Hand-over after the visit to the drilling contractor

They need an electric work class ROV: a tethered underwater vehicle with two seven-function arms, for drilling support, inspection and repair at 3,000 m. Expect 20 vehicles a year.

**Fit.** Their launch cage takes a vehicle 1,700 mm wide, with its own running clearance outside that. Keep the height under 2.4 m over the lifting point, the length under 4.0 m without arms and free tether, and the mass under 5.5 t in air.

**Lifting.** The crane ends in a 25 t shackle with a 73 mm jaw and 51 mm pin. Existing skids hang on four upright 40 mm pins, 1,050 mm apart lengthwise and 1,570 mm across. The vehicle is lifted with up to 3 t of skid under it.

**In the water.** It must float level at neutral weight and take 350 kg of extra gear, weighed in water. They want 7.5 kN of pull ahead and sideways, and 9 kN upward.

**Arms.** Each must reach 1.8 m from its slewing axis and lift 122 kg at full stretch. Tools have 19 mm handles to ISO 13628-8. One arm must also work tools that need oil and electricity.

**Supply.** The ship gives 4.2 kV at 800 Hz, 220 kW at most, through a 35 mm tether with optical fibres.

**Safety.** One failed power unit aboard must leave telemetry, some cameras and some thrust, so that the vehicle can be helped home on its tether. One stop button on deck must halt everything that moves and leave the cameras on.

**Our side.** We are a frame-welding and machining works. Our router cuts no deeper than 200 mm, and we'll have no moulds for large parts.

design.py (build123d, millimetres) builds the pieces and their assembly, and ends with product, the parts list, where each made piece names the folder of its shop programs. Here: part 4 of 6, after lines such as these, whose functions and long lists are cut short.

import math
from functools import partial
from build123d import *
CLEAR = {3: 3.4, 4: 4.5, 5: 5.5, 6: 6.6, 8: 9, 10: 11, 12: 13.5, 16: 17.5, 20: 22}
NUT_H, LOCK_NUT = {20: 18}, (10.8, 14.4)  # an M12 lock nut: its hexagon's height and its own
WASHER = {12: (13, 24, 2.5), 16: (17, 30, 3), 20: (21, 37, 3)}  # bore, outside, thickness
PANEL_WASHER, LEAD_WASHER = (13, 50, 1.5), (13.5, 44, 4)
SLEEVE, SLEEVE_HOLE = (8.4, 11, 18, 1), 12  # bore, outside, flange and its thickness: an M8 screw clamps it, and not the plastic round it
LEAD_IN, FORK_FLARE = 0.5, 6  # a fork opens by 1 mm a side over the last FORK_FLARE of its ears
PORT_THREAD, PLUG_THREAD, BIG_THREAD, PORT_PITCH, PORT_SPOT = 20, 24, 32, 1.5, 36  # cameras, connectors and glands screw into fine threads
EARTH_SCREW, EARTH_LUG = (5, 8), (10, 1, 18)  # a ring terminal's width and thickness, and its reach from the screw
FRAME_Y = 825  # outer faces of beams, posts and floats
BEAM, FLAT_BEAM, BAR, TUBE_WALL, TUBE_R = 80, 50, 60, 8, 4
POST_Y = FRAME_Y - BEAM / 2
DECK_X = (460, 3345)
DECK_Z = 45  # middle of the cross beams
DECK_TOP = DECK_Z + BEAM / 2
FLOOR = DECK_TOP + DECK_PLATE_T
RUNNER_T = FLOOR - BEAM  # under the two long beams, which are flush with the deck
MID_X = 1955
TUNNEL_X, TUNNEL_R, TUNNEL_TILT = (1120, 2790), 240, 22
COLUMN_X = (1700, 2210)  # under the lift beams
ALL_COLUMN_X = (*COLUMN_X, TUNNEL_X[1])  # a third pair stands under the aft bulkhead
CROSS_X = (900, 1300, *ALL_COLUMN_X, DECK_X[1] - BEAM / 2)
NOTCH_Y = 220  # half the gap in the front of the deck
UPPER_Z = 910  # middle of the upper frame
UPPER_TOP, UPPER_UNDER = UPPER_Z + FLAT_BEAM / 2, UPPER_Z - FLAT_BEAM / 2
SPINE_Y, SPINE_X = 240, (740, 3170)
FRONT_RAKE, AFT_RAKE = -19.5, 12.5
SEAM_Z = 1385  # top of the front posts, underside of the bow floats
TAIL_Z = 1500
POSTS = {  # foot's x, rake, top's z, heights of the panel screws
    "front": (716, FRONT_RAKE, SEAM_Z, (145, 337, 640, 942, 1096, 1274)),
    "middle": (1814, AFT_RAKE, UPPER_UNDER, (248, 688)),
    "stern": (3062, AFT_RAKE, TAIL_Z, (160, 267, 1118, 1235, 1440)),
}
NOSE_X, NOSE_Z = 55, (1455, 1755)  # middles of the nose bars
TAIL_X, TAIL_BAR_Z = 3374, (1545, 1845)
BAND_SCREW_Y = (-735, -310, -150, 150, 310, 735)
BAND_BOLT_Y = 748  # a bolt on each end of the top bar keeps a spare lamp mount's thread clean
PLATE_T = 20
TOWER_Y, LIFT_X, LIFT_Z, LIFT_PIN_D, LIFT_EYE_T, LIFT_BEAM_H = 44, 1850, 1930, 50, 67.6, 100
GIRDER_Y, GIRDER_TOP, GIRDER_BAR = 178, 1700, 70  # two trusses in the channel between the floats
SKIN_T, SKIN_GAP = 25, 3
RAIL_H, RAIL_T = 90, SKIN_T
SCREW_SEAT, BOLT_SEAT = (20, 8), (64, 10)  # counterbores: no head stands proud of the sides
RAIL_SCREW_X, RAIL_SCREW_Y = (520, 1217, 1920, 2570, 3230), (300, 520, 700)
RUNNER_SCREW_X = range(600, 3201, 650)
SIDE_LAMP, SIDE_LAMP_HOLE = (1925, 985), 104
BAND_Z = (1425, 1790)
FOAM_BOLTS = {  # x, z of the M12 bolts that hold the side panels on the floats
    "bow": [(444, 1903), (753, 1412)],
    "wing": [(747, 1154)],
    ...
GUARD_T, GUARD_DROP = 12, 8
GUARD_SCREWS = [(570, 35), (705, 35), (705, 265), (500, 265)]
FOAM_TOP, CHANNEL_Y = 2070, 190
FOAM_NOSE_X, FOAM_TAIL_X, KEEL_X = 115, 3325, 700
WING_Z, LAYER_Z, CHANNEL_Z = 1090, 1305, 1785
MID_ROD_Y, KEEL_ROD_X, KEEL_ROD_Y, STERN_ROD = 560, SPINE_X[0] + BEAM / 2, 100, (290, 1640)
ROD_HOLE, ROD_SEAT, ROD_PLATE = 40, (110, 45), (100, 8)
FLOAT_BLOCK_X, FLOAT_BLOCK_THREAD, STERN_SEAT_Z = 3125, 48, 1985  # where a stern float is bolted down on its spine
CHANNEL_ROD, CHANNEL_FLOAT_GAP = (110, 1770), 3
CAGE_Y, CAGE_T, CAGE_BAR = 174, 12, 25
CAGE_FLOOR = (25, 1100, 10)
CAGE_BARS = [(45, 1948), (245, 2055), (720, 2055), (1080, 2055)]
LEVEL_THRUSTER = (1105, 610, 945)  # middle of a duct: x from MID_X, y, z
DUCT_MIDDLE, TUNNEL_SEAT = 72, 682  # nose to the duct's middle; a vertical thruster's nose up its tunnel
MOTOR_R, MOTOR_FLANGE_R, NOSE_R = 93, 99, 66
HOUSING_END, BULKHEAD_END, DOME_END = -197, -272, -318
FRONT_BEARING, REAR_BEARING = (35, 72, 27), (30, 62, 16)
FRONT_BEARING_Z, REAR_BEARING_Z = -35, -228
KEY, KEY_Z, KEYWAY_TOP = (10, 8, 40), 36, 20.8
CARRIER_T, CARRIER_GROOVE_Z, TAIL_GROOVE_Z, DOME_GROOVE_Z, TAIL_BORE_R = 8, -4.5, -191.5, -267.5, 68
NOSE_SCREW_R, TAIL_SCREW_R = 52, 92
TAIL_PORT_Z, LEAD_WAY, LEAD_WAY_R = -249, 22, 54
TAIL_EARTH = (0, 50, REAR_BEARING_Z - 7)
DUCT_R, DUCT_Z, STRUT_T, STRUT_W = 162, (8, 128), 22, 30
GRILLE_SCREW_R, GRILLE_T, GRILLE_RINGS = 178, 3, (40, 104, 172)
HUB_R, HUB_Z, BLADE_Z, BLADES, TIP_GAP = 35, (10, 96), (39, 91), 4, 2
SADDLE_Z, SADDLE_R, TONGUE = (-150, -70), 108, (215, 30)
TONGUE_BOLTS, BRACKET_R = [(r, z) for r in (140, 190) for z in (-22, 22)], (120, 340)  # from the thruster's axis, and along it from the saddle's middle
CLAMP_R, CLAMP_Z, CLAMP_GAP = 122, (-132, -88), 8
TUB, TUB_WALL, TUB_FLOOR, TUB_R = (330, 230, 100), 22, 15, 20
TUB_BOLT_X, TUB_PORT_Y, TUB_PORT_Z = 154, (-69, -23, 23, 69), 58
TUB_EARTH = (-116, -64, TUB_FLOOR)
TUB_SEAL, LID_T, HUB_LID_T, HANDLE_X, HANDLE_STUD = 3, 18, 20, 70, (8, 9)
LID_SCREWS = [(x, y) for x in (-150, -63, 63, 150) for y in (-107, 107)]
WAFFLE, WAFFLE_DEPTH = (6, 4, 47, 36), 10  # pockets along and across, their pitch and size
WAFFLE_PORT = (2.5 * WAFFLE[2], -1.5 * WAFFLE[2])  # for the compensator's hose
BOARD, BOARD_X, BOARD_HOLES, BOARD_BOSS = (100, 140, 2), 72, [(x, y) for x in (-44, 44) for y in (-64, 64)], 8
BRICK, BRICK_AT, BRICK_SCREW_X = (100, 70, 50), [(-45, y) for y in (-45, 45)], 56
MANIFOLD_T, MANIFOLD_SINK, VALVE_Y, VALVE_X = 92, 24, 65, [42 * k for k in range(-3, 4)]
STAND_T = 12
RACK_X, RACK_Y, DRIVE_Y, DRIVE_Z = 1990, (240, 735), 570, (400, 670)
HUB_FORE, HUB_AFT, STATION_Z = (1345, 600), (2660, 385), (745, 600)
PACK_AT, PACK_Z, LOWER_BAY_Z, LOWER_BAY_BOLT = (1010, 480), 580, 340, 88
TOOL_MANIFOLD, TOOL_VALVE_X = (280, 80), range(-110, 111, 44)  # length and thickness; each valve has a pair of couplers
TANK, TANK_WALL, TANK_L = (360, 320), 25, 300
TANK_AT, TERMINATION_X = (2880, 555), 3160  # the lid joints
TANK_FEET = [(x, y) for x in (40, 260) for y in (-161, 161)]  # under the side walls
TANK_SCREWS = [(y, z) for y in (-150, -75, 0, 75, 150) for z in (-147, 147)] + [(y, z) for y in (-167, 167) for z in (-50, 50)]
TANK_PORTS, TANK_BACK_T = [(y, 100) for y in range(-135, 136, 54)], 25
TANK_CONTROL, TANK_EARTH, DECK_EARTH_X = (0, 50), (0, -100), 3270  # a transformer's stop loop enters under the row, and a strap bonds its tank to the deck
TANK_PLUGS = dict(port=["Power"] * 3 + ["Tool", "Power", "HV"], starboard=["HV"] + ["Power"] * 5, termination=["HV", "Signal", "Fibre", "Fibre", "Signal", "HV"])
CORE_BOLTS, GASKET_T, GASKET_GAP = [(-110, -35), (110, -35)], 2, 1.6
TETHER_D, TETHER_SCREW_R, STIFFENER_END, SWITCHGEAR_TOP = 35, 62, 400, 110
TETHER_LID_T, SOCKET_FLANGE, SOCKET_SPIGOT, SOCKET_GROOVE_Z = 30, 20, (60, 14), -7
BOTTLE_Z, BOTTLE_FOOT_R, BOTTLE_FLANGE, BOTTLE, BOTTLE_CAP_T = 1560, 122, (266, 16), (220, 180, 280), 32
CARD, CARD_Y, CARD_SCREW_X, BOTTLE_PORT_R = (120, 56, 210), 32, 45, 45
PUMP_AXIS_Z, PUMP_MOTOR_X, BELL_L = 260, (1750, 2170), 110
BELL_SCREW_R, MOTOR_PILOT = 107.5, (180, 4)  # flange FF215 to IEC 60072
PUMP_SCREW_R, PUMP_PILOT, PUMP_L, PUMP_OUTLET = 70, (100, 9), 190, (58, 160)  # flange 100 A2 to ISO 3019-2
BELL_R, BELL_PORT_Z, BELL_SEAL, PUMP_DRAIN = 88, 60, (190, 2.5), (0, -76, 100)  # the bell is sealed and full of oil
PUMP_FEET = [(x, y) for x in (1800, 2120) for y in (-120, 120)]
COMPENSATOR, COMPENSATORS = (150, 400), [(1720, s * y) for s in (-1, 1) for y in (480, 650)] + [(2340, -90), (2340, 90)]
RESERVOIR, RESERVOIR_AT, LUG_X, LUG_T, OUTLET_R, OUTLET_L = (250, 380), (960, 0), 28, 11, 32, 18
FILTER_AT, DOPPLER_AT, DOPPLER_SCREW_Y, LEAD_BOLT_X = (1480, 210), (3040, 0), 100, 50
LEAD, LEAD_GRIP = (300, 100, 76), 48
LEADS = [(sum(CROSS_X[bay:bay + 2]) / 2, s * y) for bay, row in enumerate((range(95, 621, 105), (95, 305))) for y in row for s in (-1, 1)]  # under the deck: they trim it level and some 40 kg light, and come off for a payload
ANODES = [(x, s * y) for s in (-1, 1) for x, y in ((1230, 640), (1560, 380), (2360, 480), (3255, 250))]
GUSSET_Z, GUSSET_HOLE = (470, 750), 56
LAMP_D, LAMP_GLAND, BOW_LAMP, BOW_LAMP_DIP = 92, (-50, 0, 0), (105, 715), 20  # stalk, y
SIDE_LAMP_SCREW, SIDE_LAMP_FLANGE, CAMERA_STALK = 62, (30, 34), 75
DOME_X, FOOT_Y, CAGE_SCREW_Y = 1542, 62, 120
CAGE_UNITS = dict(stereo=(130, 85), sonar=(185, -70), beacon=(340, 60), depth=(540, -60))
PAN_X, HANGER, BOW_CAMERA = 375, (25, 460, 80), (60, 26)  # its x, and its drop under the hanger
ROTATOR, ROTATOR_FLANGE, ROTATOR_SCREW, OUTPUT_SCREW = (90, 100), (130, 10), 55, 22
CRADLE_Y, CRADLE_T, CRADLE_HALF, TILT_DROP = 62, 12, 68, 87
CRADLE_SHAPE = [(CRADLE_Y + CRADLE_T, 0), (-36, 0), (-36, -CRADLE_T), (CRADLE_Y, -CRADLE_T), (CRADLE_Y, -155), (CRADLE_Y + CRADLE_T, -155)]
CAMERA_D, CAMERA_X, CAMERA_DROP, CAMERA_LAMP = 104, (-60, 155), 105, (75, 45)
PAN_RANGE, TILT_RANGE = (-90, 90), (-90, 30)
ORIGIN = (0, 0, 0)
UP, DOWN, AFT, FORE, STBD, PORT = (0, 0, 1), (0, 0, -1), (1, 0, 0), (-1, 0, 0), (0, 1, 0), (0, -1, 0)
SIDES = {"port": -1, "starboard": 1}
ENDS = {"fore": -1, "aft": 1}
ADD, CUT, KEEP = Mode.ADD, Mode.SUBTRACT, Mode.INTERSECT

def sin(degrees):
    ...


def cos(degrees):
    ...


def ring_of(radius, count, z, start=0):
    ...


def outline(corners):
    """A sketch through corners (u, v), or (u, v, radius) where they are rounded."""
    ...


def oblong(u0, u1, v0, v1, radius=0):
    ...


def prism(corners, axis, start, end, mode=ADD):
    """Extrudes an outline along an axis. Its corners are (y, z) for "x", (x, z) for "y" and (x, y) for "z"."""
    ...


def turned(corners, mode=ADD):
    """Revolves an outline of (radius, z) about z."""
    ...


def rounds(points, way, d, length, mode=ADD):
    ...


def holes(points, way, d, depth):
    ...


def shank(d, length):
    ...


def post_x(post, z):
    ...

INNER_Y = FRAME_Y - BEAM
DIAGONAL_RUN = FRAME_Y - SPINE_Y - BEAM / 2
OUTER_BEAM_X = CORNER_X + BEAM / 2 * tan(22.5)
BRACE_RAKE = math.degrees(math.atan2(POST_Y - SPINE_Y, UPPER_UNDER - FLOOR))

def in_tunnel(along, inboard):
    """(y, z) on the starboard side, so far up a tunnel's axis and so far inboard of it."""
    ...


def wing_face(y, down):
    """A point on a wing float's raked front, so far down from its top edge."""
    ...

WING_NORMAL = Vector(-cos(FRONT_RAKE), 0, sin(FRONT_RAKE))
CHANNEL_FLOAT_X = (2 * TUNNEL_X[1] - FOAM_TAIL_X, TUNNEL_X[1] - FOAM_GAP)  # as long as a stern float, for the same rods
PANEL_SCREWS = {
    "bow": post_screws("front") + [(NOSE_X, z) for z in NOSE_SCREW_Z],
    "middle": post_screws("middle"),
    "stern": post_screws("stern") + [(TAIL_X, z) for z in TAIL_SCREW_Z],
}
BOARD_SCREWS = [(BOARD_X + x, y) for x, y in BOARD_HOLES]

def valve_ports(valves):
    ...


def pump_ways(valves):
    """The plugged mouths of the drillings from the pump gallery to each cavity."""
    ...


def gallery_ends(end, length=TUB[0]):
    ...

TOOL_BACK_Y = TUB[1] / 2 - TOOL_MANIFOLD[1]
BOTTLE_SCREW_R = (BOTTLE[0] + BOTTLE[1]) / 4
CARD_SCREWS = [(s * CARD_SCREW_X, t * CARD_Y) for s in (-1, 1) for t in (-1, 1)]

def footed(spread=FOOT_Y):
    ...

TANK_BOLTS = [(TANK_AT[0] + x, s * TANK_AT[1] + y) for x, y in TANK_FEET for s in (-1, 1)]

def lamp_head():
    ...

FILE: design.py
def lamp_on_stalk(stalk, dip):
    with BuildPart(mode=Mode.PRIVATE) as head:
        lamp_head()
    add(Pos(0, 0, stalk) * Rot(0, -dip, 0) * head.part)
    rounds([(0, 0, 0)], UP, 26, stalk - 25)


def make_bow_lamp():
    with BuildPart() as lamp:
        lamp_on_stalk(BOW_LAMP[0], BOW_LAMP_DIP)
        holes([(0, 0, 0)], UP, 10, 24)
    return lamp.part


def make_camera_lamp():
    with BuildPart() as lamp:
        lamp_on_stalk(CAMERA_STALK, 0)
        shank(10, 9)
    return lamp.part


def make_lamp_lens():
    with BuildPart() as lens:
        revolve(outline([(36, 0), (36, LAMP_D / 2 - 6), (40, LAMP_D / 2 - 6), (44, 0)]), Axis.X)
    return lens.part


def make_side_lamp():
    with BuildPart() as lamp:
        lamp_head()
        prism(oblong(-14, 14, -SIDE_LAMP_SCREW - 9, SIDE_LAMP_SCREW + 9, 8), "x", *SIDE_LAMP_FLANGE)
        holes([(SIDE_LAMP_FLANGE[0], 0, s * SIDE_LAMP_SCREW) for s in (-1, 1)], AFT, CLEAR[6], 4)
    return lamp.part


def make_dome_camera():
    with BuildPart() as camera:
        turned([(0, 0), (41, 0), (41, 16, 4), (26, 16), (26, 12), (20, 12), (14, 24, 12), (0, 24)])
        shank(PORT_THREAD, 12)
    return camera.part


def make_bow_camera():
    """On an M10 stud, which points to -z from the origin."""
    with BuildPart() as camera:
        rounds([(-40, 0, BOW_CAMERA[1])], AFT, 34, 80)
        rounds([(24, 0, BOW_CAMERA[1])], AFT, 42, 20)
        holes([(44, 0, BOW_CAMERA[1])], FORE, 28, 3)
        rounds([(0, 0, 0)], UP, 22, BOW_CAMERA[1])
        shank(10, 14)
    return camera.part


def make_stereo_camera():
    with BuildPart() as unit:
        footed()
        prism(oblong(-15, 15, -20, 20), "z", 8, 22)
        prism(oblong(-52, 52, 22, 66, 20), "x", -45, 65)
        holes([(65, s * 30, 44) for s in (-1, 1)], FORE, 28, 4)
    return unit.part


def make_instrument(d, high, head, plug=0):
    """An upright housing with a wider transducer on top."""
    with BuildPart() as unit:
        footed()
        turned([(0, 8), (22, 8), (22, 40), (d / 2, 44), (d / 2, high - 45), (head / 2, high - 42), (head / 2, high, 14), (0, high)])
        if plug:
            turned([(0, high), (17, high), (17, high + plug, 8), (0, high + plug)])
    return unit.part


def make_camera_hanger():
    x0, x1, half = HANGER
    with BuildPart() as plate:
        prism(oblong(x0, x1, -half, half, 15), "z", 0, PLATE_T)
        prism(oblong(x0 + 100, PAN_X - 100, 35 - half, half - 35, 30), "z", 0, PLATE_T, CUT)
        holes([(PAN_X, s * ROTATOR_SCREW, 0) for s in (-1, 1)], UP, 8, PLATE_T)
        holes([(BOW_CAMERA[0], 0, 0)], UP, 10, PLATE_T)
    return plate.part


def make_rotator_case():
    with BuildPart() as case:
        rounds([(0, 0, 0)], UP, *ROTATOR)
        rounds([(0, 0, 0)], UP, *ROTATOR_FLANGE)
        holes([(0, 0, ROTATOR[1])], DOWN, 40.1, 30)
        holes([(0, s * ROTATOR_SCREW, 0) for s in (-1, 1)], UP, CLEAR[8], ROTATOR_FLANGE[1])
    return case.part


ROTATOR_FACE = ROTATOR[1] + 15


def make_rotator_output():
    with BuildPart() as output:
        turned([(0, ROTATOR[1] - 29.9), (20, ROTATOR[1] - 29.9), (20, ROTATOR[1] + 1), (36, ROTATOR[1] + 1), (36, ROTATOR_FACE), (0, ROTATOR_FACE)])
        holes([(s * OUTPUT_SCREW, 0, ROTATOR_FACE) for s in (-1, 1)], DOWN, 8, 15)
    return output.part


def make_pan_cradle():
    """An angle: its short leg lies under the pan actuator, its long one hangs at +y."""
    with BuildPart() as angle:
        prism(CRADLE_SHAPE, "x", -CRADLE_HALF, CRADLE_HALF)
        holes([(s * OUTPUT_SCREW, 0, 0) for s in (-1, 1)], DOWN, CLEAR[8], CRADLE_T)
        holes([(s * ROTATOR_SCREW, CRADLE_Y, -TILT_DROP) for s in (-1, 1)], STBD, 8, CRADLE_T)
    return angle.part


CAMERA_SCREWS = [(x, -CAMERA_DROP) for x in (0, 60)]


def make_tilt_plate():
    x, z = CAMERA_LAMP
    with BuildPart() as plate:
        prism([(-42, 40, 30), (x + 24, z + 24, 22), (x + 12, -CAMERA_DROP - 24, 20), (-30, -CAMERA_DROP - 24, 20)], "z", 0, STAND_T)
        holes([(*p, 0) for p in CAMERA_SCREWS + [(s * OUTPUT_SCREW, 0) for s in (-1, 1)]], UP, CLEAR[8], STAND_T)
        holes([(x, z, 0)], UP, 10, STAND_T)
    return plate.part


def make_zoom_camera():
    """Its mounting pad faces -y."""
    (x0, x1), r = CAMERA_X, CAMERA_D / 2
    with BuildPart() as camera:
        revolve(outline([(x0 - 20, 0), (x0 - 20, 13), (x0, 13), (x0, r - 6), (70, r - 6), (70, r - 2), (80, r - 2), (80, r - 6), (x1 - 40, r - 6), (x1 - 36, r), (x1, r), (x1, r - 6), (x1 - 5, r - 6), (x1 - 5, 0)]), Axis.X)
        prism(oblong(-15, 75, -15, 15), "y", -r, 0)
        holes([(x, -r, 0) for x, _ in CAMERA_SCREWS], STBD, 8, 16)
    return camera.part


def make_camera_port():
    with BuildPart() as window:
        rounds([(CAMERA_X[1] - 5, 0, 0)], AFT, CAMERA_D - 12, 4)
    return window.part


# ================================================================ layout: where each copy lies, what it moves with, and how it goes in
COPIES, BODIES = {}, {"frame": []}
JOINS, JOINTS, LOOPS, DRIVES, TOOLS, ORDER, CABLES = [], [], [], [], [], [], []


def lay(at, x, z):
    return Plane(at, x_dir=x, z_dir=z).location


def stood(points, z, x=None):
    """One place at each point, with its z along a given way."""
    return [(Plane(p, x_dir=x, z_dir=z) if x else Plane(p, z_dir=z)).location for p in points]


def side_on(side, thick, y=FRAME_Y):
    """The place of a plate that is drawn in x and z and lies outside y."""
    return Plane.XZ.offset(y if side < 0 else -y - thick).location


def athwart(x, thick=0, side=1):
    """The place of a plate that is drawn in y and z and lies aft of x."""
    return lay((x if side > 0 else x + thick, 0, 0), (0, side, 0), (side, 0, 0))


def listed(vector):
    return [round(c, 4) for c in vector]


def placed(name, piece):
    return [place * piece for place in COPIES[name]]


def join(kind, copies, others):
    JOINS.extend([a, b, kind] for a in copies for b in others)

class Bench:
    """What is put together as one: its place in the vehicle, the body that it moves with, and its steps."""

    def __init__(self, name, at=Location(), body="frame", steps=None):
        self.name, self.at, self.body, self.steps = name, at, body, [] if steps is None else steps

    def moved(self, place=Location(), body=None):
        """The same bench, worked on in other coordinates."""
        return Bench(self.name, self.at * place, body or self.body, self.steps)

    def aside(self, name, place=Location(), body=None):
        return Bench(f"{self.name} {name}".removeprefix("vehicle "), self.at * place, body or self.body)

    def point(self, p):
        return (self.at * Pos(*p)).position

    def way(self, v):
        return self.point(v) - self.at.position

    def copy(self, piece, place=Location(), body=None):
        COPIES.setdefault(piece, []).append(self.at * place)
        name = f"{piece}-{len(COPIES[piece])}"
        BODIES.setdefault(body or self.body, []).append(name)
        return name

    def step(self, copies, way, travel):
        """way is one direction, or a list of moves from the place outward."""
        if isinstance(way, list):
            self.steps.append({"put": copies, "path": [listed(self.way(move)) for move in way]})
        else:
            self.steps.append({"put": copies, "from": listed(self.way(way).normalized()), "travel": travel} if way else {"put": copies})
        return list(copies)

    def put(self, piece, places=Location(), way=None, travel=0, **joins):
        """Each word of joins (weld, glue, press ...) lists the copies that these are joined to."""
        copies = self.step([self.copy(piece, place) for place in (places if isinstance(places, list) else [places])], way, travel)
        for kind, others in joins.items():
            join(kind, copies, others)
        return copies

    def screws(self, piece, points, way, path=None):
        """Heads at the points, shanks along way; path leads out of a crowded place."""
        return self.put(piece, stood(points, -Vector(way)), path or -Vector(way), int(piece.rsplit("x", 1)[1]) + 5)

    def bolts(self, piece, washer, thick, points, way, path=None):
        self.put(washer, stood(points, -Vector(way)), path or -Vector(way), 15)
        return self.screws(piece, [Vector(p) - Vector(way) * thick for p in points], way, path)

    def sleeved(self, piece, grip, points, way):
        """Screws through plastic, each in a sleeve as long as the plastic is thick there."""
        self.put(f"Sleeve {grip:g}", stood(points, -Vector(way)), -Vector(way), grip + 10)
        return self.screws(piece, [Vector(p) - Vector(way) * SLEEVE[3] for p in points], way)

    def earth(self, at, way, leaving):
        """A ring terminal under its screw, on a face that looks along way."""
        seat = self.moved(lay(at, leaving, way))
        seat.put("Earth lug", Location(), UP, 15)
        seat.screws("Cap screw M{}x{}".format(*EARTH_SCREW), [(0, 0, EARTH_LUG[1])], DOWN)

    def fit(self, other, way, travel=0):
        ORDER.append({"group": other.name, "steps": other.steps})
        self.step(["@" + other.name], way, travel)

    def joint(self, name, on, at, axis, span=None, kind="hinge"):
        """A joint by which this bench's body hangs on another."""
        JOINTS.append({"name": name, "type": kind, "on": on, "moves": self.body, "at": listed(self.point(at)), "axis": listed(self.way(axis)), **({"range": listed(span)} if span else {})})

    def loop(self, first, second, at, axis, slot=None):
        along = {"type": "slot", "along": listed(self.way(slot).normalized())} if slot else {}
        LOOPS.append({"between": [first, second], "at": listed(self.point(at)), "axis": listed(self.way(axis)), **along})


def drive(joint, by, rated, peak, speed, brake=False):
    DRIVES.append({"joint": joint, "by": by, "rated": rated, "peak": peak, "speed": speed, "brake": brake})


# ---------------------------------------------------------------- weldment
def level_axes(end, side):
    """A level thruster's nose, its axis, and the way from it to its bracket."""
    axis = Vector(-end * cos(45), side * sin(45), 0)
    middle = Vector(MID_X + end * LEVEL_THRUSTER[0], side * LEVEL_THRUSTER[1], LEVEL_THRUSTER[2])
    return middle - axis * DUCT_MIDDLE, axis, Vector(-end * cos(45), -side * sin(45), 0)


def weld_deck(rov):
    beams = {s: rov.put("Deck beam", Pos(DECK_X[0], s * POST_Y, FLOOR - BEAM / 2), UP if s > 0 else None, 100) for s in (-1, 1)}
    across = lambda x: lay((x, -INNER_Y, DECK_Z), STBD, UP)
    cross = rov.put("Cross beam", [across(x) for x in CROSS_X[:-1]], UP, 100, weld=beams[-1] + beams[1])
    cross += rov.put("Stern beam", across(CROSS_X[-1]), UP, 100, weld=beams[-1] + beams[1])
    for label, s in SIDES.items():
        bow = rov.put("Bow beam", lay((DECK_X[0] + BEAM / 2, s * NOTCH_Y, DECK_Z), (0, s, 0), UP), UP, 100, weld=beams[s])
        notch = rov.put("Notch beam", Pos(DECK_X[0] + BEAM, s * (NOTCH_Y + BEAM / 2), DECK_Z), UP, 100, weld=bow + cross[:1])
        rov.put(f"{label.capitalize()} arm pad", Pos(0, 0, DECK_TOP), UP, 100, weld=bow + notch + cross[:1])
    decks = rov.put("Fore deck", Pos(0, 0, DECK_TOP), UP, 100, weld=cross[:3]) + rov.put("Aft deck", Pos(0, 0, DECK_TOP), UP, 100, weld=cross[3:])
    stab = rov.moved(lay((CROSS_X[0] - BEAM / 2, 0, DECK_Z), PORT, FORE))
    stab.put("Stab plate", Location(), UP, 500, weld=cross[:1])
    return beams, cross, decks, stab


def weld_upper_frame(rov, beams, cross):
    columns = {s: [rov.put("Column", lay((x, s * SPINE_Y, DECK_TOP), UP, FORE), UP, 900, weld=[cross[CROSS_X.index(x)]])[0] for x in ALL_COLUMN_X] for s in (-1, 1)}
    spines = {s: rov.put("Spine", Pos(SPINE_X[0], s * SPINE_Y, UPPER_Z), UP, 100, weld=columns[s]) for s in (-1, 1)}
    both = spines[-1] + spines[1]
    rov.put("Spine tie", lay((KEEL_ROD_X, BEAM / 2 - SPINE_Y, UPPER_Z), STBD, UP), UP, 100, weld=both)
    rov.put("Termination floor", Pos(0, 0, UPPER_TOP - STAND_T), UP, 100, weld=both)
    posts = {}
    for s in (-1, 1):
        riggers = rov.put("Outrigger", [lay((x, s * (SPINE_Y + BEAM / 2), UPPER_Z), (0, s, 0), UP) for x in COLUMN_X], UP, 100, weld=spines[s])
        leaning = lay((TUNNEL_X[0], s * POST_Y, FLOOR), (0, -s * sin(BRACE_RAKE), cos(BRACE_RAKE)), (0, s * cos(BRACE_RAKE), sin(BRACE_RAKE)))
        rov.put("Brace", leaning, (0, s, 0), 200, weld=beams[s] + spines[s])
        rov.put("Float block", lay((FLOAT_BLOCK_X, s * SPINE_Y, UPPER_TOP), UP, FORE), UP, 100, weld=spines[s])
        for post, (x, rake, *_) in POSTS.items():
            place = lay((x, s * POST_Y, FLOOR), (sin(rake), 0, cos(rake)), (-cos(rake), 0, sin(rake)))
            posts[post, s] = rov.put(f"{post.capitalize()} post", place, (0, s, 0), 100, weld=beams[s])
        outer = rov.put("Outer beam", lay((MID_X + s * (MID_X - OUTER_BEAM_X), s * POST_Y, UPPER_Z), (-s, 0, 0), UP), (0, s, 0), 100, weld=riggers + posts["middle", s])
        for end in (-1, 1):
            start = (MID_X + end * (MID_X - OUTER_BEAM_X + DIAGONAL_RUN - BEAM / 2), s * (SPINE_Y + BEAM / 2), UPPER_Z)
            diagonal = rov.put("Diagonal", lay(start, (-end * cos(45), s * sin(45), 0), (0, 0, end * s)), UP, 700, weld=spines[s] + outer)
            nose, axis, inward = level_axes(end, s)
            rov.put("Thruster bracket", lay(nose + axis * sum(SADDLE_Z) / 2 - Vector(UP) * PLATE_T / 2, inward, UP), UP, 700, weld=diagonal + spines[s])
        up_post, inboard = Vector(sin(AFT_RAKE), 0, cos(AFT_RAKE)), Vector(0, -s, 0)
        rov.put("Post gusset", lay((post_x("stern", GUSSET_Z[0]), s * INNER_Y, GUSSET_Z[0]), inboard, inboard.cross(up_post)), AFT, 400, weld=posts["stern", s])
    bulkheads = rov.put("Bulkhead", [athwart(x - PLATE_T / 2) for x in TUNNEL_X], UP, 800, weld=both)
    tower, plate_at = rov.aside("lift tower"), lambda s: side_on(s, PLATE_T, TOWER_Y - PLATE_T / 2)
    plate = tower.put("Lift plate", plate_at(-1))
    bars = tower.put("Lift beam", [lay((x, BEAM / 2 - SPINE_Y, UPPER_TOP - LIFT_BEAM_H / 2), STBD, UP) for x in COLUMN_X], STBD, SPINE_Y, weld=plate)
    tower.put("Lift plate", plate_at(1), STBD, SPINE_Y, weld=bars)
    rov.fit(tower, UP, 1300)
    for bar, *under in zip(bars, columns[-1], columns[1]):
        join("weld", [bar], under + both)
    rov.put("Girder", [side_on(s, PLATE_T, GIRDER_Y - PLATE_T / 2) for s in (-1, 1)], UP, 1200, weld=bars + bulkheads)
    return spines, posts


def weld_band_frames(rov, posts):
    y = FRAME_Y - BAR / 2
    bars = lambda x, heights: [lay((x, BAR - FRAME_Y, z), STBD, UP) for z in heights]
    nose, tail = [], []
    for s in (-1, 1):
        stub = rov.put("Nose stub", Pos(NOSE_X + BAR / 2, s * y, SEAM_Z - BAR / 2), (0, s, 0), 100, weld=posts["front", s])
        nose += rov.put("Nose upright", lay((NOSE_X, s * y, SEAM_Z - BAR), UP, FORE), FORE, 100, weld=stub)
        tail += rov.put("Tail upright", lay((TAIL_X, s * y, TAIL_Z), UP, FORE), AFT, 150, weld=posts["stern", s])
    lower, _ = rov.put("Band bar", bars(NOSE_X, NOSE_Z), FORE, 100, weld=nose)
    rov.put("Band bar", bars(TAIL_X, TAIL_BAR_Z), AFT, 150, weld=tail)
    rov.put("Camera hanger", Pos(0, 0, BAND_Z[0] - PLATE_T), FORE, 500, weld=[lower])


def module_faces(side):
    """For each kind of module, the place of its stand's face at z = 0: z out of the face, y up."""
    facing = lambda x, y, normal: lay((x, side * y, 0), Vector(UP).cross(normal), normal)
    return {"fore hub": facing(*HUB_FORE, Vector(-cos(45), side * sin(45), 0)), "aft hub": facing(*HUB_AFT, Vector(0, side, 0)), "pack": facing(*PACK_AT, Vector(FORE))}


def weld_stands(rov, decks, spines):
    for s in (-1, 1):
        faces = {kind: place * Pos(0, 0, -STAND_T) for kind, place in module_faces(s).items()}
        rov.put("Drive rack", athwart(RACK_X, STAND_T, s), [(150, 0, 0), (0, s * 700, 0)], weld=decks[1:] + spines[s])
        rov.put("Hub stand", faces["fore hub"], (0, s, 0), 500, weld=decks[:1])
        rov.put("Hub stand", faces["aft hub"], (0, s, 0), 600, weld=decks[1:])
        rov.put("Pack stand", faces["pack"], (0, s, 0), 600, weld=decks[:1])


def fit_lift_eye(rov):
    half = TOWER_Y + PLATE_T / 2
    rov.put("Lift eye", Pos(LIFT_X, 0, LIFT_Z) * side_on(-1, 0, -LIFT_EYE_T / 2), UP, 300)
    rov.put("Lift pin", stood([(LIFT_X, -half, LIFT_Z)], PORT), PORT, 130)
    rov.bolts("Bolt M20x40", "Rod plate", ROD_PLATE[1], [(LIFT_X, half, LIFT_Z)], PORT)


# ---------------------------------------------------------------- thrusters
def bearing(bench, number, z, turning, way, travel, shaft):
    """The inner ring turns with the shaft, on which it is pressed."""
    rings = [bench.copy(f"Inner ring {number}", Pos(0, 0, z), turning), bench.copy(f"Outer ring {number}", Pos(0, 0, z))]
    join("press", rings[:1], shaft)
    return bench.step(rings, way, travel)


def build_thruster(rov, name, nose, axis, inward, tongue_side, port_way, lead_way):
    """The saddle's tongue points inward and lies on tongue_side of its plate; the connector points along port_way, and its cable and the oil hose leave along lead_way."""
    unit = rov.aside(name, lay(nose, port_way, axis))
    spun = unit.moved(body=name)
    housing = unit.put("Motor housing")
    stator = unit.put("Stator", Location(), DOWN, 180, glue=housing)
    armature = spun.aside("armature")
    shaft = armature.put("Thruster shaft")
    rotor = armature.put("Rotor", Location(), DOWN, 200, press=shaft)
    unit.fit(armature, DOWN, 300)
    join("press", bearing(unit, 3207, FRONT_BEARING_Z, name, UP, 110, shaft)[1:], housing)
    bearing(unit, 6206, REAR_BEARING_Z, name, DOWN, 30, shaft)
    spun.put("Seal sleeve", Location(), UP, 80, glue=shaft)

    carrier = unit.aside("seal carrier")
    ring = carrier.put("Seal carrier")
    carrier.put("Shaft seal 45", lay((0, 0, CARRIER_T - LEAD_IN), AFT, DOWN), UP, 20, press=ring)
    carrier.put("O-ring 69x2", Pos(0, 0, CARRIER_GROOVE_Z), DOWN, 10)
    unit.fit(carrier, UP, 80)

    tail = unit.aside("tail")
    tail.put("Tail bulkhead")
    tail.put("O-ring 166x2.5", Pos(0, 0, TAIL_GROOVE_Z), UP, 12)
    tail.earth(TAIL_EARTH, DOWN, AFT)
    plug = Bench(tail.name, lay(tail.point((MOTOR_FLANGE_R - 3, 0, TAIL_PORT_Z)), lead_way, port_way), steps=tail.steps)
    plug.put("Elbow connector", Location(), UP, 20)
    oil = Bench(tail.name, lay(tail.point((2 - MOTOR_FLANGE_R, 0, TAIL_PORT_Z)), lead_way, -Vector(port_way)), steps=tail.steps)
    oil.put("Elbow fitting", Location(), UP, 15)
    unit.fit(tail, DOWN, 60)
    dome = unit.aside("dome")
    dome.put("Tail dome")
    dome.put("O-ring 132x2.5", Pos(0, 0, DOME_GROOVE_Z), UP, 12)
    unit.fit(dome, DOWN, 40)
    unit.screws("Cap screw M6x95", ring_of(TAIL_SCREW_R, 4, BULKHEAD_END - 8, 45), UP)

    middle = sum(SADDLE_Z) / 2
    flip = 1 if axis.cross(inward).dot(tongue_side) > 0 else -1
    saddle = Bench(unit.name, lay(nose + axis * middle * (1 - flip), inward, axis * flip), steps=unit.steps)
    saddle.put("Saddle", Location(), (0, 0, flip), 230, clamp=housing)
    saddle.screws("Cap screw M10x40", [(-CLAMP_R, 22, z) for z in CLAMP_Z], PORT)

    spun.put("Key", lay((FRONT_BEARING[0] / 2 - 5, 0, KEY_Z), UP, AFT), AFT, 100)
    unit.put("Duct", Location(), UP, 80)
    unit.screws("Cap screw M10x40", ring_of(NOSE_SCREW_R, 3, DUCT_Z[0] + STRUT_T - 10, 60), DOWN)
    spun.put("Propeller", Location(), UP, 130)
    spun.put("Spinner", Location(), UP, 50)
    spun.screws("Cap screw M12x70", [(0, 0, HUB_Z[1] + 14)], DOWN)
    unit.put("Grille", Pos(0, 0, DUCT_Z[1]), UP, 10)
    unit.screws("Button screw M6x16", ring_of(GRILLE_SCREW_R, 3, DUCT_Z[1] + GRILLE_T), DOWN)

    spun.joint(name, "frame", ORIGIN, UP)
    drive(name, stator + rotor, 150, 250, 8400)
    return unit, saddle, (plug, oil)


def fit_thruster(rov, name, way, bolt_way, *axes):
    unit, saddle, ports = build_thruster(rov, name, *axes)
    rov.fit(unit, way)
    rov.bolts("Bolt M16x50", "Washer M16", WASHER[16][2], [saddle.point((r, -PLATE_T / 2, sum(SADDLE_Z) / 2 + z)) for r, z in TONGUE_BOLTS], saddle.way(STBD), bolt_way)
    return ports


def fit_level_thrusters(rov):
    plugs = {}
    for label, s in SIDES.items():
        for place, end in ENDS.items():
            nose, axis, inward = level_axes(end, s)
            plugs[end, s] = fit_thruster(rov, f"{label} {place} level thruster", [(0, 0, 60), axis * 1200], [(0, 0, -130), (0, -s * 360, 0), (end * 1200, 0, 0)], nose, axis, inward, Vector(UP), DOWN, inward)
    return plugs


def fit_vertical_thrusters(rov):
    plugs = {}
    for label, s in SIDES.items():
        for (place, end), x in zip(ENDS.items(), TUNNEL_X):
            y, z = in_tunnel(TUNNEL_SEAT, 0)
            axis, inward = Vector(0, -s * sin(TUNNEL_TILT), cos(TUNNEL_TILT)), Vector(0, -s * cos(TUNNEL_TILT), -sin(TUNNEL_TILT))
            clocked = inward * cos(60) + Vector(-end * sin(60), 0, 0)
            plugs[end, s] = fit_thruster(rov, f"{label} {place} vertical thruster", [axis * 700], [(end * 200, 0, 0), axis * 900], Vector(x, s * y, z), axis, inward, Vector(-end, 0, 0), clocked, -axis)
    return plugs


# ---------------------------------------------------------------- floats and skin
def float_with_inserts(rov, name, piece, place, side, bolts):
    block = rov.aside(name)
    foam = block.put(piece, place)
    block.put("Panel insert", stood([(x, side * FRAME_Y, z) for x, z in FOAM_BOLTS[bolts]], (0, side, 0)), (0, side, 0), 50, glue=foam)
    return block, foam


def tie_rods(rov, piece, heads, way, seat):
    """Each rod goes in along way. Its outer nut bears on a plate or washer, seat, at its head."""
    back, thick = -Vector(way), ROD_PLATE[1] if seat == "Rod plate" else WASHER[20][2]
    rov.screws(piece, [Vector(p) + back * (thick + NUT_H[20] + 6) for p in heads], way)
    nut_on(rov, heads, back, seat)


def nut_on(rov, points, way, seat):
    rov.put(seat, stood(points, way), way, 60)
    rov.put("Nut M20", stood([Vector(p) + Vector(way) * (ROD_PLATE[1] if seat == "Rod plate" else WASHER[20][2]) for p in points], way), way, 40)


def fit_inner_floats(rov):
    wings = {}
    for label, s in SIDES.items():
        turn = Pos(MID_X, 0, 0) * Rot(0, 0, 90 + 90 * s)
        block, lower = float_with_inserts(rov, f"{label} lower float", "Lower float", turn, s, "lower")
        rov.fit(block, (0, s, 0), 700)
        block, upper = float_with_inserts(rov, f"{label} upper float", "Upper float", turn, s, "upper")
        rov.fit(block, (0, s, 0), 700)
        join("glue", lower, upper)
        tie_rods(rov, "Tie rod M20x1200", [(x, s * MID_ROD_Y, FOAM_TOP - ROD_SEAT[1]) for x in COLUMN_X], DOWN, "Rod plate")
        nut_on(rov, [(x, s * MID_ROD_Y, UPPER_UNDER) for x in COLUMN_X], DOWN, "Washer M20")
    keel = rov.put("Keel float", Location(), UP, 1200)
    for label, s in SIDES.items():
        block, wings[s] = float_with_inserts(rov, f"{label} wing float", f"{label.capitalize()} wing float", Location(), s, "wing")
        seats = [wing_face(s * y, down + GUARD_DROP) for y, down in GUARD_SCREWS]
        block.put("Guard insert", stood(seats, WING_NORMAL), WING_NORMAL, 40, glue=wings[s])
        rov.fit(block, UP, 1100)
        join("glue", wings[s], keel)
        rov.put("Wing guard", lay(wing_face(0, GUARD_DROP) + WING_NORMAL * (GUARD_T if s < 0 else 0), (0, s, 0), WING_NORMAL * s), [WING_NORMAL * 60, (-400, 0, -100)])
        rov.sleeved("Button screw M8x30", GUARD_T, [p + WING_NORMAL * GUARD_T for p in seats], -WING_NORMAL)
    return keel, wings


def fit_outer_floats(rov, keel, wings):
    ends = {}
    for label, s in SIDES.items():
        lift = [Vector(0, -s * sin(TUNNEL_TILT), cos(TUNNEL_TILT)) * 900, (0, 0, 500)]
        for end in ("bow", "stern"):
            block, ends[end, s] = float_with_inserts(rov, f"{label} {end} float", f"{label.capitalize()} {end} float", Location(), s, end)
            if end == "stern":
                block.put("Rod spacer", stood([(TUNNEL_X[1] + PLATE_T / 2, s * STERN_ROD[0], STERN_ROD[1])], AFT), FORE, 40, glue=ends[end, s])
            rov.fit(block, lift)
        join("glue", ends["bow", s], wings[s])
        tie_rods(rov, "Tie rod M20x575", [(FOAM_TAIL_X, s * STERN_ROD[0], STERN_ROD[1])], FORE, "Rod plate")
        tie_rods(rov, "Tie rod M20x970", [(FLOAT_BLOCK_X, s * SPINE_Y, STERN_SEAT_Z)], DOWN, "Rod plate")
    rov.put("Nose float", Location(), UP, 800, glue=keel + ends["bow", -1] + ends["bow", 1])
    rov.put("Tail float", Location(), UP, 800, glue=ends["stern", -1] + ends["stern", 1])
    block, rods = rov.aside("channel float"), lambda x: [(x, s * CHANNEL_ROD[0], CHANNEL_ROD[1]) for s in (-1, 1)]
    foam = block.put("Channel float")
    block.put("Rod spacer", stood(rods(CHANNEL_FLOAT_X[1]), AFT), AFT, 40, glue=foam)
    rov.fit(block, UP, 500)
    tie_rods(rov, "Tie rod M20x575", rods(CHANNEL_FLOAT_X[0]), AFT, "Rod plate")


def fit_top_bracket(rov):
    cage, top = rov.aside("top bracket"), CHANNEL_Z + CAGE_FLOOR[2]
    floor = cage.put("Cage floor", Pos(0, 0, CHANNEL_Z))
    sides = cage.put("Cage side", [side_on(s, CAGE_T, CAGE_Y - CAGE_T / 2) for s in (-1, 1)], UP, 300, weld=floor)
    cage.put("Cage bar", [lay((x, 0, z), STBD, UP) for x, z in CAGE_BARS], UP, 200, weld=sides)
    rov.fit(cage, UP, 400)
    rov.screws("Bolt M10x20", [(NOSE_X, s * y, z) for y, z in ((CAGE_SCREW_Y, top), (BAND_BOLT_Y, CHANNEL_Z)) for s in (-1, 1)], DOWN)
    tie_rods(rov, "Tie rod M20x970", [(KEEL_ROD_X, s * KEEL_ROD_Y, top) for s in (-1, 1)], DOWN, "Washer M20")
    nut_on(rov, [(KEEL_ROD_X, s * KEEL_ROD_Y, UPPER_UNDER) for s in (-1, 1)], DOWN, "Washer M20")
    for kind, piece in dict(stereo="Stereo camera", sonar="Sonar", beacon="Beacon", depth="Depth sensor").items():
        unit = rov.moved(lay((*CAGE_UNITS[kind], top), FORE, UP))
        unit.put(piece, Location(), UP, 400)
        unit.screws("Cap screw M8x16", [(0, s * FOOT_Y, 8) for s in (-1, 1)], DOWN)


def lamp(bench, piece, place, head, way, travel):
    """head is where the lamp's head lies on its body."""
    bench.step([bench.copy(piece, place), bench.copy("Lamp lens", place * head)], way, travel)


def fit_rails(rov):
    """A rail is turned over for the other side."""
    def strip(piece, place, screws, screw="Button screw M8x30", thick=RAIL_T, travel=60):
        rail_bench = rov.moved(place)
        rail_bench.put(piece, Location(), UP, travel)
        grip = thick - SCREW_SEAT[1]
        rail_bench.sleeved(screw, grip, [(*p, grip) for p in screws], DOWN)

    for s in (-1, 1):
        strip("Runner", lay((0, s * POST_Y, RUNNER_T), AFT, DOWN), [(x, 0) for x in RUNNER_SCREW_X], "Button screw M8x16", RUNNER_T)
        strip("Side rail", lay((0, s * FRAME_Y, RAIL_H * (s > 0)), AFT, (0, s, 0)), [(x, DECK_Z) for x in RAIL_SCREW_X])
        strip("Bow rail", lay((DECK_X[0], 0, RAIL_H * (s > 0)), (0, s, 0), FORE), [(y, DECK_Z) for y in RAIL_SCREW_Y], travel=600)
    strip("Stern rail", athwart(DECK_X[1]), [(s * y, DECK_Z) for s in (-1, 1) for y in RAIL_SCREW_Y[::2]], travel=300)


def fit_skin(rov):
    for label, s in SIDES.items():
        out, place, hand = (0, s, 0), side_on(s, 0), label.capitalize()
        seated = lambda groups, seat: [(x, s * (FRAME_Y + SKIN_T - seat[1]), z) for points in groups.values() for x, z in points]
        rov.put("Dome camera", stood([(MID_X + s * (MID_X - DOME_X), s * FRAME_Y, UPPER_Z)], out), out, 40)
        middle = rov.aside(f"{label} middle plate")
        middle.put(f"{hand} middle plate", place)
        head = middle.moved(lay((SIDE_LAMP[0], s * (FRAME_Y - SIDE_LAMP_FLANGE[1]), SIDE_LAMP[1]), out, AFT))
        lamp(head, "Side lamp", Location(), Location(), FORE, 30)
        head.screws("Cap screw M6x20", [(SIDE_LAMP_FLANGE[0], 0, k * SIDE_LAMP_SCREW) for k in (-1, 1)], AFT)
        rov.fit(middle, out, 150)
        for piece in ("bow plate", "stern plate", "fairing"):
            rov.put(f"{hand} {piece}", place, out, 60)
        rov.put("Centre panel", lay((MID_X + s * MID_X, s * FRAME_Y, 0), (-s, 0, 0), out), out, 60)
        rov.sleeved("Button screw M8x30", SKIN_T - SCREW_SEAT[1], seated(PANEL_SCREWS, SCREW_SEAT), (0, -s, 0))
        rov.put(f"Spacer {SKIN_T - BOLT_SEAT[1]}", stood(seated(FOAM_BOLTS, BOLT_SEAT), (0, -s, 0)), out, SKIN_T + 10)
        rov.bolts("Bolt M12x45", "Panel washer", PANEL_WASHER[2], seated(FOAM_BOLTS, BOLT_SEAT), (0, -s, 0))
    for end, x, heights in ((-1, NOSE_X, NOSE_Z), (1, TAIL_X, TAIL_BAR_Z)):
        rov.put("Band", Pos(0, 0, heights[0] - NOSE_Z[0]) * athwart(x + end * (BAR + SKIN_T) / 2 - SKIN_T / 2), (end, 0, 0), 200)
        rov.sleeved("Button screw M8x35", SKIN_T, [(x + end * (BAR / 2 + SKIN_T), y, z) for y in BAND_SCREW_Y for z in heights], (-end, 0, 0))


# ---------------------------------------------------------------- modules, tanks and deck gear
def ports_on(bench, points, way, kinds):
    """Screws connectors in, and gives a bench at each one's face."""
    places = stood(points, way)
    for kind in dict.fromkeys(kinds):
        bench.put(f"{kind} connector", [place for place, its in zip(places, kinds) if its == kind], way, 20)
    return [bench.moved(place) for place in places]


def open_tub(rov, name, place, plugs, board, bricks=(), oil_piece="Hose fitting"):
    """plugs, and the ports that it gives, are listed upward."""
    tub = rov.aside(name, place)
    tub.put("Tub")
    ports = ports_on(tub, sorted(((-TUB[0] / 2, y, TUB_PORT_Z) for y in TUB_PORT_Y), key=lambda p: tub.point(p).Z), FORE, plugs)
    oil = tub.moved(*stood([(TUB[0] / 2, 0, TUB_PORT_Z)], AFT))
    oil.put(oil_piece, Location(), UP, 15)
    if "Power" in plugs:
        tub.earth(TUB_EARTH, UP, STBD)
    for brick, (x, y) in zip(bricks, BRICK_AT):
        tub.put(brick, Pos(x, y, TUB_FLOOR), UP, TUB[2])
        tub.screws("Cap screw M5x12", [(x + s * BRICK_SCREW_X, y, TUB_FLOOR + 5) for s in (-1, 1)], DOWN)
    tub.put(board, Pos(BOARD_X, 0, TUB_FLOOR + BOARD_BOSS), UP, TUB[2])
    tub.screws("Cap screw M3x8", [(*p, TUB_FLOOR + BOARD_BOSS + BOARD[2]) for p in BOARD_SCREWS], DOWN)
    tub.put("Tub seal", Pos(0, 0, TUB[2] - 0.3 * TUB_SEAL), UP, 10)
    return tub, ports, oil


def close_tub(rov, tub, screw, thick, way):
    tub.screws(screw, [(*p, TUB[2] + thick) for p in LID_SCREWS], DOWN)
    rov.fit(tub, way)
    rov.moved(tub.at).screws("Bolt M12x30", [(s * TUB_BOLT_X, 0, -STAND_T) for s in (-1, 1)], UP)


def fit_drive_module(rov, name, side, z, plugs):
    tub, ports, _ = open_tub(rov, name, lay((RACK_X, side * DRIVE_Y, z), (0, side, 0), FORE), plugs, "Gate board", ["Inverter"] * 2, "Oil plug")
    tub.put("Waffle lid", Pos(0, 0, TUB[2]), UP, 20)
    oil = fittings_on(tub, [(*WAFFLE_PORT, TUB[2] + LID_T - WAFFLE_DEPTH)], UP)[0]
    close_tub(rov, tub, "Cap screw M6x30", LID_T, [(-220, 0, 0), (0, side * 600, 0)])
    return ports, oil


def fit_hub(rov, name, place, plugs, way):
    tub, ports, oil = open_tub(rov, name, place, plugs, "Switch board", ["Converter", "Ethernet switch"])
    tub.put("Hub lid", Pos(0, 0, TUB[2]), UP, 20)
    tub.put("Lid handle", [Pos(s * HANDLE_X, 0, TUB[2] + HUB_LID_T) for s in (-1, 1)], UP, 20)
    close_tub(rov, tub, "Cap screw M6x30", HUB_LID_T, way)
    return ports, oil


def fittings_on(bench, points, way, leaving=None):
    """Screws hose fittings in, elbows if their hoses leave another way, and gives a bench at each."""
    bench.put("Elbow fitting" if leaving else "Hose fitting", stood(points, way, leaving), way, 15)
    return [bench.moved(place) for place in stood(points, way, leaving)]


def fit_valves(block, piece, valves, length, side, leaving=None):
    """Valves, plugs and fittings of a manifold, which is fed at the end side. Gives benches at the work ports and the supply."""
    block.put(piece, stood([(x, VALVE_Y, 0) for x in valves], DOWN), DOWN, MANIFOLD_T)
    block.put("Oil plug", stood(pump_ways(valves), STBD), STBD, 15)
    lines = fittings_on(block, valve_ports(valves), STBD, leaving)
    places = stood(gallery_ends(side, length), (side, 0, 0))
    block.put("Supply fitting", places, (side, 0, 0), 20)
    block.put("Gallery plug", stood(gallery_ends(-side, length), (-side, 0, 0)), (-side, 0, 0), 20)
    return lines, [block.moved(place) for place in places]


def fit_valve_pack(rov, label, side):
    tub, ports, oil = open_tub(rov, f"{label} valve pack", module_faces(side)["pack"] * Pos(0, PACK_Z, 0), ["Signal"] * 4, "Valve board")
    block = tub.aside("manifold", Pos(0, 0, TUB[2]))
    block.put("Valve manifold")
    lines, supply = fit_valves(block, "Valve", VALVE_X, TUB[0], side, UP)
    tub.fit(block, UP, 70)
    close_tub(rov, tub, "Cap screw M6x80", MANIFOLD_T - MANIFOLD_SINK, [(-1000, 0, 0)])
    return ports, oil, lines, supply


def fit_lower_bays(rov):
    bays = {s: rov.moved(module_faces(s)["pack"] * Pos(0, LOWER_BAY_Z, 0)) for s in (-1, 1)}
    block = bays[-1].aside("tool manifold", lay((0, -MANIFOLD_T / 2, -TOOL_BACK_Y), FORE, STBD))
    block.put("Tool manifold")
    couplers, supply = fit_valves(block, "Tool valve", TOOL_VALVE_X, TOOL_MANIFOLD[0], 1)
    bays[-1].fit(block, UP, 1000)
    bays[1].put("Inertial unit", Location(), UP, 1000)
    for bay in bays.values():
        bay.screws("Bolt M12x30", [(s * LOWER_BAY_BOLT, 0, -STAND_T) for s in (-1, 1)], UP)
    return supply, couplers, bays[1]


def open_tank(rov, kind, place, unit, screw, grip):
    """Gives the tank's bench, its connectors, its oil fitting, and a bench on its gasket."""
    tank = rov.aside(f"{kind} tank", place)
    shell = tank.put("Tank shell")
    back, inside, front = (tank.moved(lay((x, 0, 0), along, out)) for x, along, out in ((TANK_L, STBD, AFT), (TANK_L, PORT, FORE), (0, PORT, FORE)))
    back.put(f"{kind.capitalize()} tank back", Location(), UP, 30, weld=shell)
    ports = ports_on(back, [(*p, TANK_BACK_T) for p in TANK_PORTS], UP, TANK_PLUGS[kind])
    if kind in SIDES:
        ports += ports_on(back, [(*TANK_CONTROL, TANK_BACK_T)], UP, ["Signal"])
        back.earth((*TANK_EARTH, TANK_BACK_T), UP, AFT)
    oil = fittings_on(tank, [(TANK_L / 2, 0, TANK[1] / 2)], UP)[0]
    inside.put(unit, Location(), UP, TANK_L + 10)
    inside.screws(screw, [(*p, grip) for p in CORE_BOLTS], DOWN)
    front.put("Tank gasket", Location(), UP, 10)
    return tank, ports, oil, front.moved(Pos(0, 0, GASKET_GAP))


def close_tank(front, lid, thick):
    front.put(lid, Location(), UP, 30)
    front.screws(f"Cap screw M8x{thick + 15}", [(*p, thick) for p in TANK_SCREWS], DOWN)
    return front.moved(Pos(0, 0, thick))


def fit_tether(face):
    end = face.aside("tether end")
    socket = end.put("Tether socket")
    end.steps.append({"put": [end.copy("Tether potting")], "in_place": "poured"})
    join("glue", end.steps[-1]["put"], socket)
    end.put("O-ring 56x2.5", Pos(0, 0, SOCKET_GROOVE_Z), DOWN, 12)
    face.fit(end, UP, 30)
    face.screws("Cap screw M12x35", ring_of(TETHER_SCREW_R, 4, SOCKET_FLANGE, 45), DOWN)
    face.put("Bend stiffener", Location(), UP, 50, glue=socket)


def fit_power(rov):
    ports, control, oil = {}, {}, {}
    for label, s in SIDES.items():
        tank, (*ports[s], control[s]), oil[s], front = open_tank(rov, label, Pos(TANK_AT[0], s * TANK_AT[1], FLOOR + TANK[1] / 2), "Transformer", "Cap screw M10x250", 240)
        close_tank(front, "Tank lid", PLATE_T)
        rov.fit(tank, [(800, 0, 0)])
        rov.earth((DECK_EARTH_X, s * TANK_AT[1], FLOOR), UP, STBD)
    rov.screws("Bolt M12x25", [(*p, DECK_TOP) for p in TANK_BOLTS], UP)
    tank, ports[0], oil[0], front = open_tank(rov, "termination", lay((TERMINATION_X, 0, UPPER_TOP + TANK[1] / 2), FORE, UP), "Switchgear", "Cap screw M10x20", 10)
    face = close_tank(front, "Tether lid", TETHER_LID_T)
    fit_tether(face)
    rov.fit(tank, [(800, 0, 0)])
    rov.screws("Bolt M12x25", [(TERMINATION_X - x, y, UPPER_TOP - STAND_T) for x, y in TANK_FEET], UP)
    return ports, control, oil, face


def fit_bottle(rov, name, end, x):
    bottle = rov.aside(name, lay((x - end * (PLATE_T / 2 + BOTTLE_CAP_T), 0, BOTTLE_Z), STBD, (-end, 0, 0)))
    cap = bottle.aside("head", lay((0, 0, BOTTLE[2]), AFT, DOWN))
    for bench, piece in ((bottle, "Bottle foot"), (cap, "Bottle head")):
        bench.put(piece)
        bench.put("O-ring 175x3", Pos(0, 0, 8), UP, 12)
    for piece, s in (("Computer", -1), ("Fibre switch", 1)):
        bottle.put(piece, Pos(0, s * CARD_Y, 15), UP, 20)
    bottle.screws("Cap screw M6x20", [(*p, 23) for p in CARD_SCREWS], DOWN)
    bottle.put("Bottle", Location(), UP, BOTTLE[2])
    seats = sorted(ring_of(BOTTLE_PORT_R, 4, -BOTTLE_CAP_T, 45), key=lambda p: (round(cap.point(p).Z), end * cap.point(p).Y))
    ports = ports_on(cap, seats, DOWN, ["Signal"] * 3 + ["Fibre"])
    bottle.fit(cap, UP, 30)
    for bench in (bottle, bottle.moved(lay((0, 0, BOTTLE[2]), AFT, DOWN))):
        bench.screws("Cap screw M8x40", ring_of(BOTTLE_SCREW_R, 4, 9 - BOTTLE_CAP_T), UP)
    rov.fit(bottle, UP, 800)
    rov.moved(bottle.at).screws("Cap screw M10x35", ring_of(BOTTLE_FOOT_R, 4, BOTTLE_FLANGE[1] - BOTTLE_CAP_T, 45), DOWN, [(0, 0, BOTTLE[2] + 90), (0, -end * 800, 0)])
    return ports


def fit_leads(rov):
    """Each is bolted through the deck. The lock nuts clamp steel spacers, and the lead only lies on wide washers."""
    bolts = lambda z: [(x + s * LEAD_BOLT_X, y, z) for x, y in LEADS for s in (-1, 1)]
    seat = DECK_TOP - LEAD_GRIP
    for s in SIDES.values():
        for end, past_brace in ((-1, []), (1, [(BEAM / 2, 0, 0)])):
            heads = [(x + end * LEAD_BOLT_X, y, FLOOR) for x, y in LEADS if s * y > 0]
            rov.bolts("Bolt M12x80", "Washer M12", WASHER[12][2], heads, DOWN, [(0, 0, 100), *past_brace, (0, s * 900, 0)])
    rov.put("Trim lead", stood([(*p, DECK_TOP) for p in LEADS], DOWN, AFT), DOWN, BEAM + 10)
    rov.put(f"Spacer {LEAD_GRIP}", stood(bolts(DECK_TOP), DOWN), DOWN, LEAD[2] + 10)
    rov.put("Lead washer", stood(bolts(seat), DOWN), DOWN, 40)
    rov.put("Lock nut M12", stood(bolts(seat - LEAD_WASHER[2]), DOWN), DOWN, 40)

def fit_deck_gear(rov):
    deck = rov.moved(Pos(0, 0, FLOOR))
    unit = deck.aside("pump unit")
    motor = unit.put("Pump motor")
    bell = unit.moved(lay((PUMP_MOTOR_X[0], 0, PUMP_AXIS_Z - FLOOR), STBD, FORE))
    coupling = bell.put("Coupling", Location(), UP, 60, press=motor)
    bell.put("O-ring {}x{}".format(*BELL_SEAL), Pos(0, 0, 0.4 * BELL_SEAL[1]), UP, BELL_L)
    bell.put("Bell housing", Location(), UP, BELL_L + 10)
    bell.screws("Cap screw M12x35", ring_of(BELL_SCREW_R, 4, 16, 45), DOWN)
    bell.put("O-ring 99.5x2.5", Pos(0, 0, BELL_L - 0.4 * BELL_SEAL[1]), UP, 20)
    bell.put("Pump", Pos(0, 0, BELL_L), UP, 60, press=coupling)
    oil = fittings_on(bell, [(0, 1 - BELL_R, BELL_PORT_Z)], PORT)[0]
    bell.screws("Cap screw M12x35", ring_of(PUMP_SCREW_R, 2, BELL_L + 16), DOWN)
    deck.fit(unit, [(0, 0, 300), (2400, 0, 0)])
    deck.screws("Bolt M12x30", [(*p, 20) for p in PUMP_FEET], DOWN)

    def screw_down(piece, at, screw, seats, way=None):
        """Comes in over the deck from the nearer end, unless it has a way of its own."""
        way = way or [(0, 0, 400), (-1800 if at[0] < MID_X else 1400, 0, 0)]
        deck.put(piece, Pos(*at), way)
        deck.moved(Pos(*at)).screws(screw, seats, DOWN, way if way[0][2] > 100 else None)

    lugs = lambda length: [(x, 0, LUG_T) for x in (-LUG_X, length + LUG_X)]
    screw_down("Oil filter", FILTER_AT, "Cap screw M8x16", [(0, s * FOOT_Y, 8) for s in (-1, 1)])
    screw_down("Reservoir", RESERVOIR_AT, "Cap screw M10x20", lugs(RESERVOIR[1]))
    for x, y in sorted(COMPENSATORS, key=lambda p: abs(p[1])):
        screw_down("Compensator", (x, y), "Cap screw M10x20", lugs(COMPENSATOR[1]), [(0, 0, 5), (450, 0, 0), (0, math.copysign(600, y), 0)] if abs(y) > SPINE_Y else None)
    screw_down("Doppler log", DOPPLER_AT, "Cap screw M8x16", [(0, s * DOPPLER_SCREW_Y, 8) for s in (-1, 1)])
    for s in SIDES.values():
        deck.put("Anode", [Pos(x, y) for x, y in ANODES if s * y > 0], [(0, 0, 40), (0, s * 900, 0)])
    deck.screws("Cap screw M10x16", [(*p, 8) for p in ANODES], DOWN)
    return oil


def fit_camera_head(rov):
    top = BAND_Z[0] - PLATE_T
    head = rov.aside("camera head", lay((PAN_X, 0, top - ROTATOR_FACE), FORE, UP))
    pan = head.moved(body="pan head")
    hung = head.moved(lay((0, 0, ROTATOR_FACE), AFT, DOWN))
    pan_unit = hung.step([hung.copy("Rotator case"), hung.copy("Rotator output", body=pan.body)], None, 0)
    pan.put("Pan cradle", Location(), DOWN, 30)
    pan.screws("Cap screw M8x25", [(s * OUTPUT_SCREW, 0, -CRADLE_T) for s in (-1, 1)], UP)
    lying = pan.moved(lay((0, CRADLE_Y, -TILT_DROP), UP, PORT))
    tilt = pan.moved(lay((0, CRADLE_Y - ROTATOR_FACE, -TILT_DROP), AFT, PORT), "tilt head")
    tilt_unit = lying.step([lying.copy("Rotator case"), lying.copy("Rotator output", Rot(0, 0, 90), tilt.body)], UP, 150)
    lying.screws("Cap screw M8x20", [(0, s * ROTATOR_SCREW, ROTATOR_FLANGE[1]) for s in (-1, 1)], DOWN)
    tilt.put("Tilt plate", Location(), UP, 30)
    tilt.screws("Cap screw M8x25", [(s * OUTPUT_SCREW, 0, STAND_T) for s in (-1, 1)], DOWN)
    camera = tilt.moved(lay((0, -CAMERA_DROP, -CAMERA_D / 2), AFT, STBD))
    camera.step([camera.copy("Zoom camera"), camera.copy("Camera port")], DOWN, 200)
    tilt.screws("Cap screw M8x25", [(*p, STAND_T) for p in CAMERA_SCREWS], DOWN)
    lamp(tilt, "Camera lamp", Pos(*CAMERA_LAMP, STAND_T), Pos(0, 0, CAMERA_STALK), UP, 20)
    rov.fit(head, [(0, 0, -30), (-700, 0, 0)])
    rov.moved(hung.at).screws("Cap screw M8x25", [(0, s * ROTATOR_SCREW, ROTATOR_FLANGE[1]) for s in (-1, 1)], DOWN)
    pan.joint("camera pan", "frame", ORIGIN, UP, PAN_RANGE)
    tilt.joint("camera tilt", pan.body, ORIGIN, UP, TILT_RANGE)
    drive("camera pan", pan_unit, 40, 60, 30, True)
    drive("camera tilt", tilt_unit, 40, 60, 30, True)
    for s in (-1, 1):
        lamp(rov, "Bow lamp", lay((NOSE_X, s * BOW_LAMP[1], BAND_Z[0]), FORE, DOWN), Pos(0, 0, BOW_LAMP[0]) * Rot(0, -BOW_LAMP_DIP, 0), DOWN, 30)
    rov.screws("Cap screw M10x80", [(NOSE_X, s * BOW_LAMP[1], BAND_Z[0] + BAR) for s in (-1, 1)], DOWN)
    rov.put("Bow camera", lay((BOW_CAMERA[0], 0, top), FORE, DOWN), DOWN, 20)
    return pan, tilt, camera
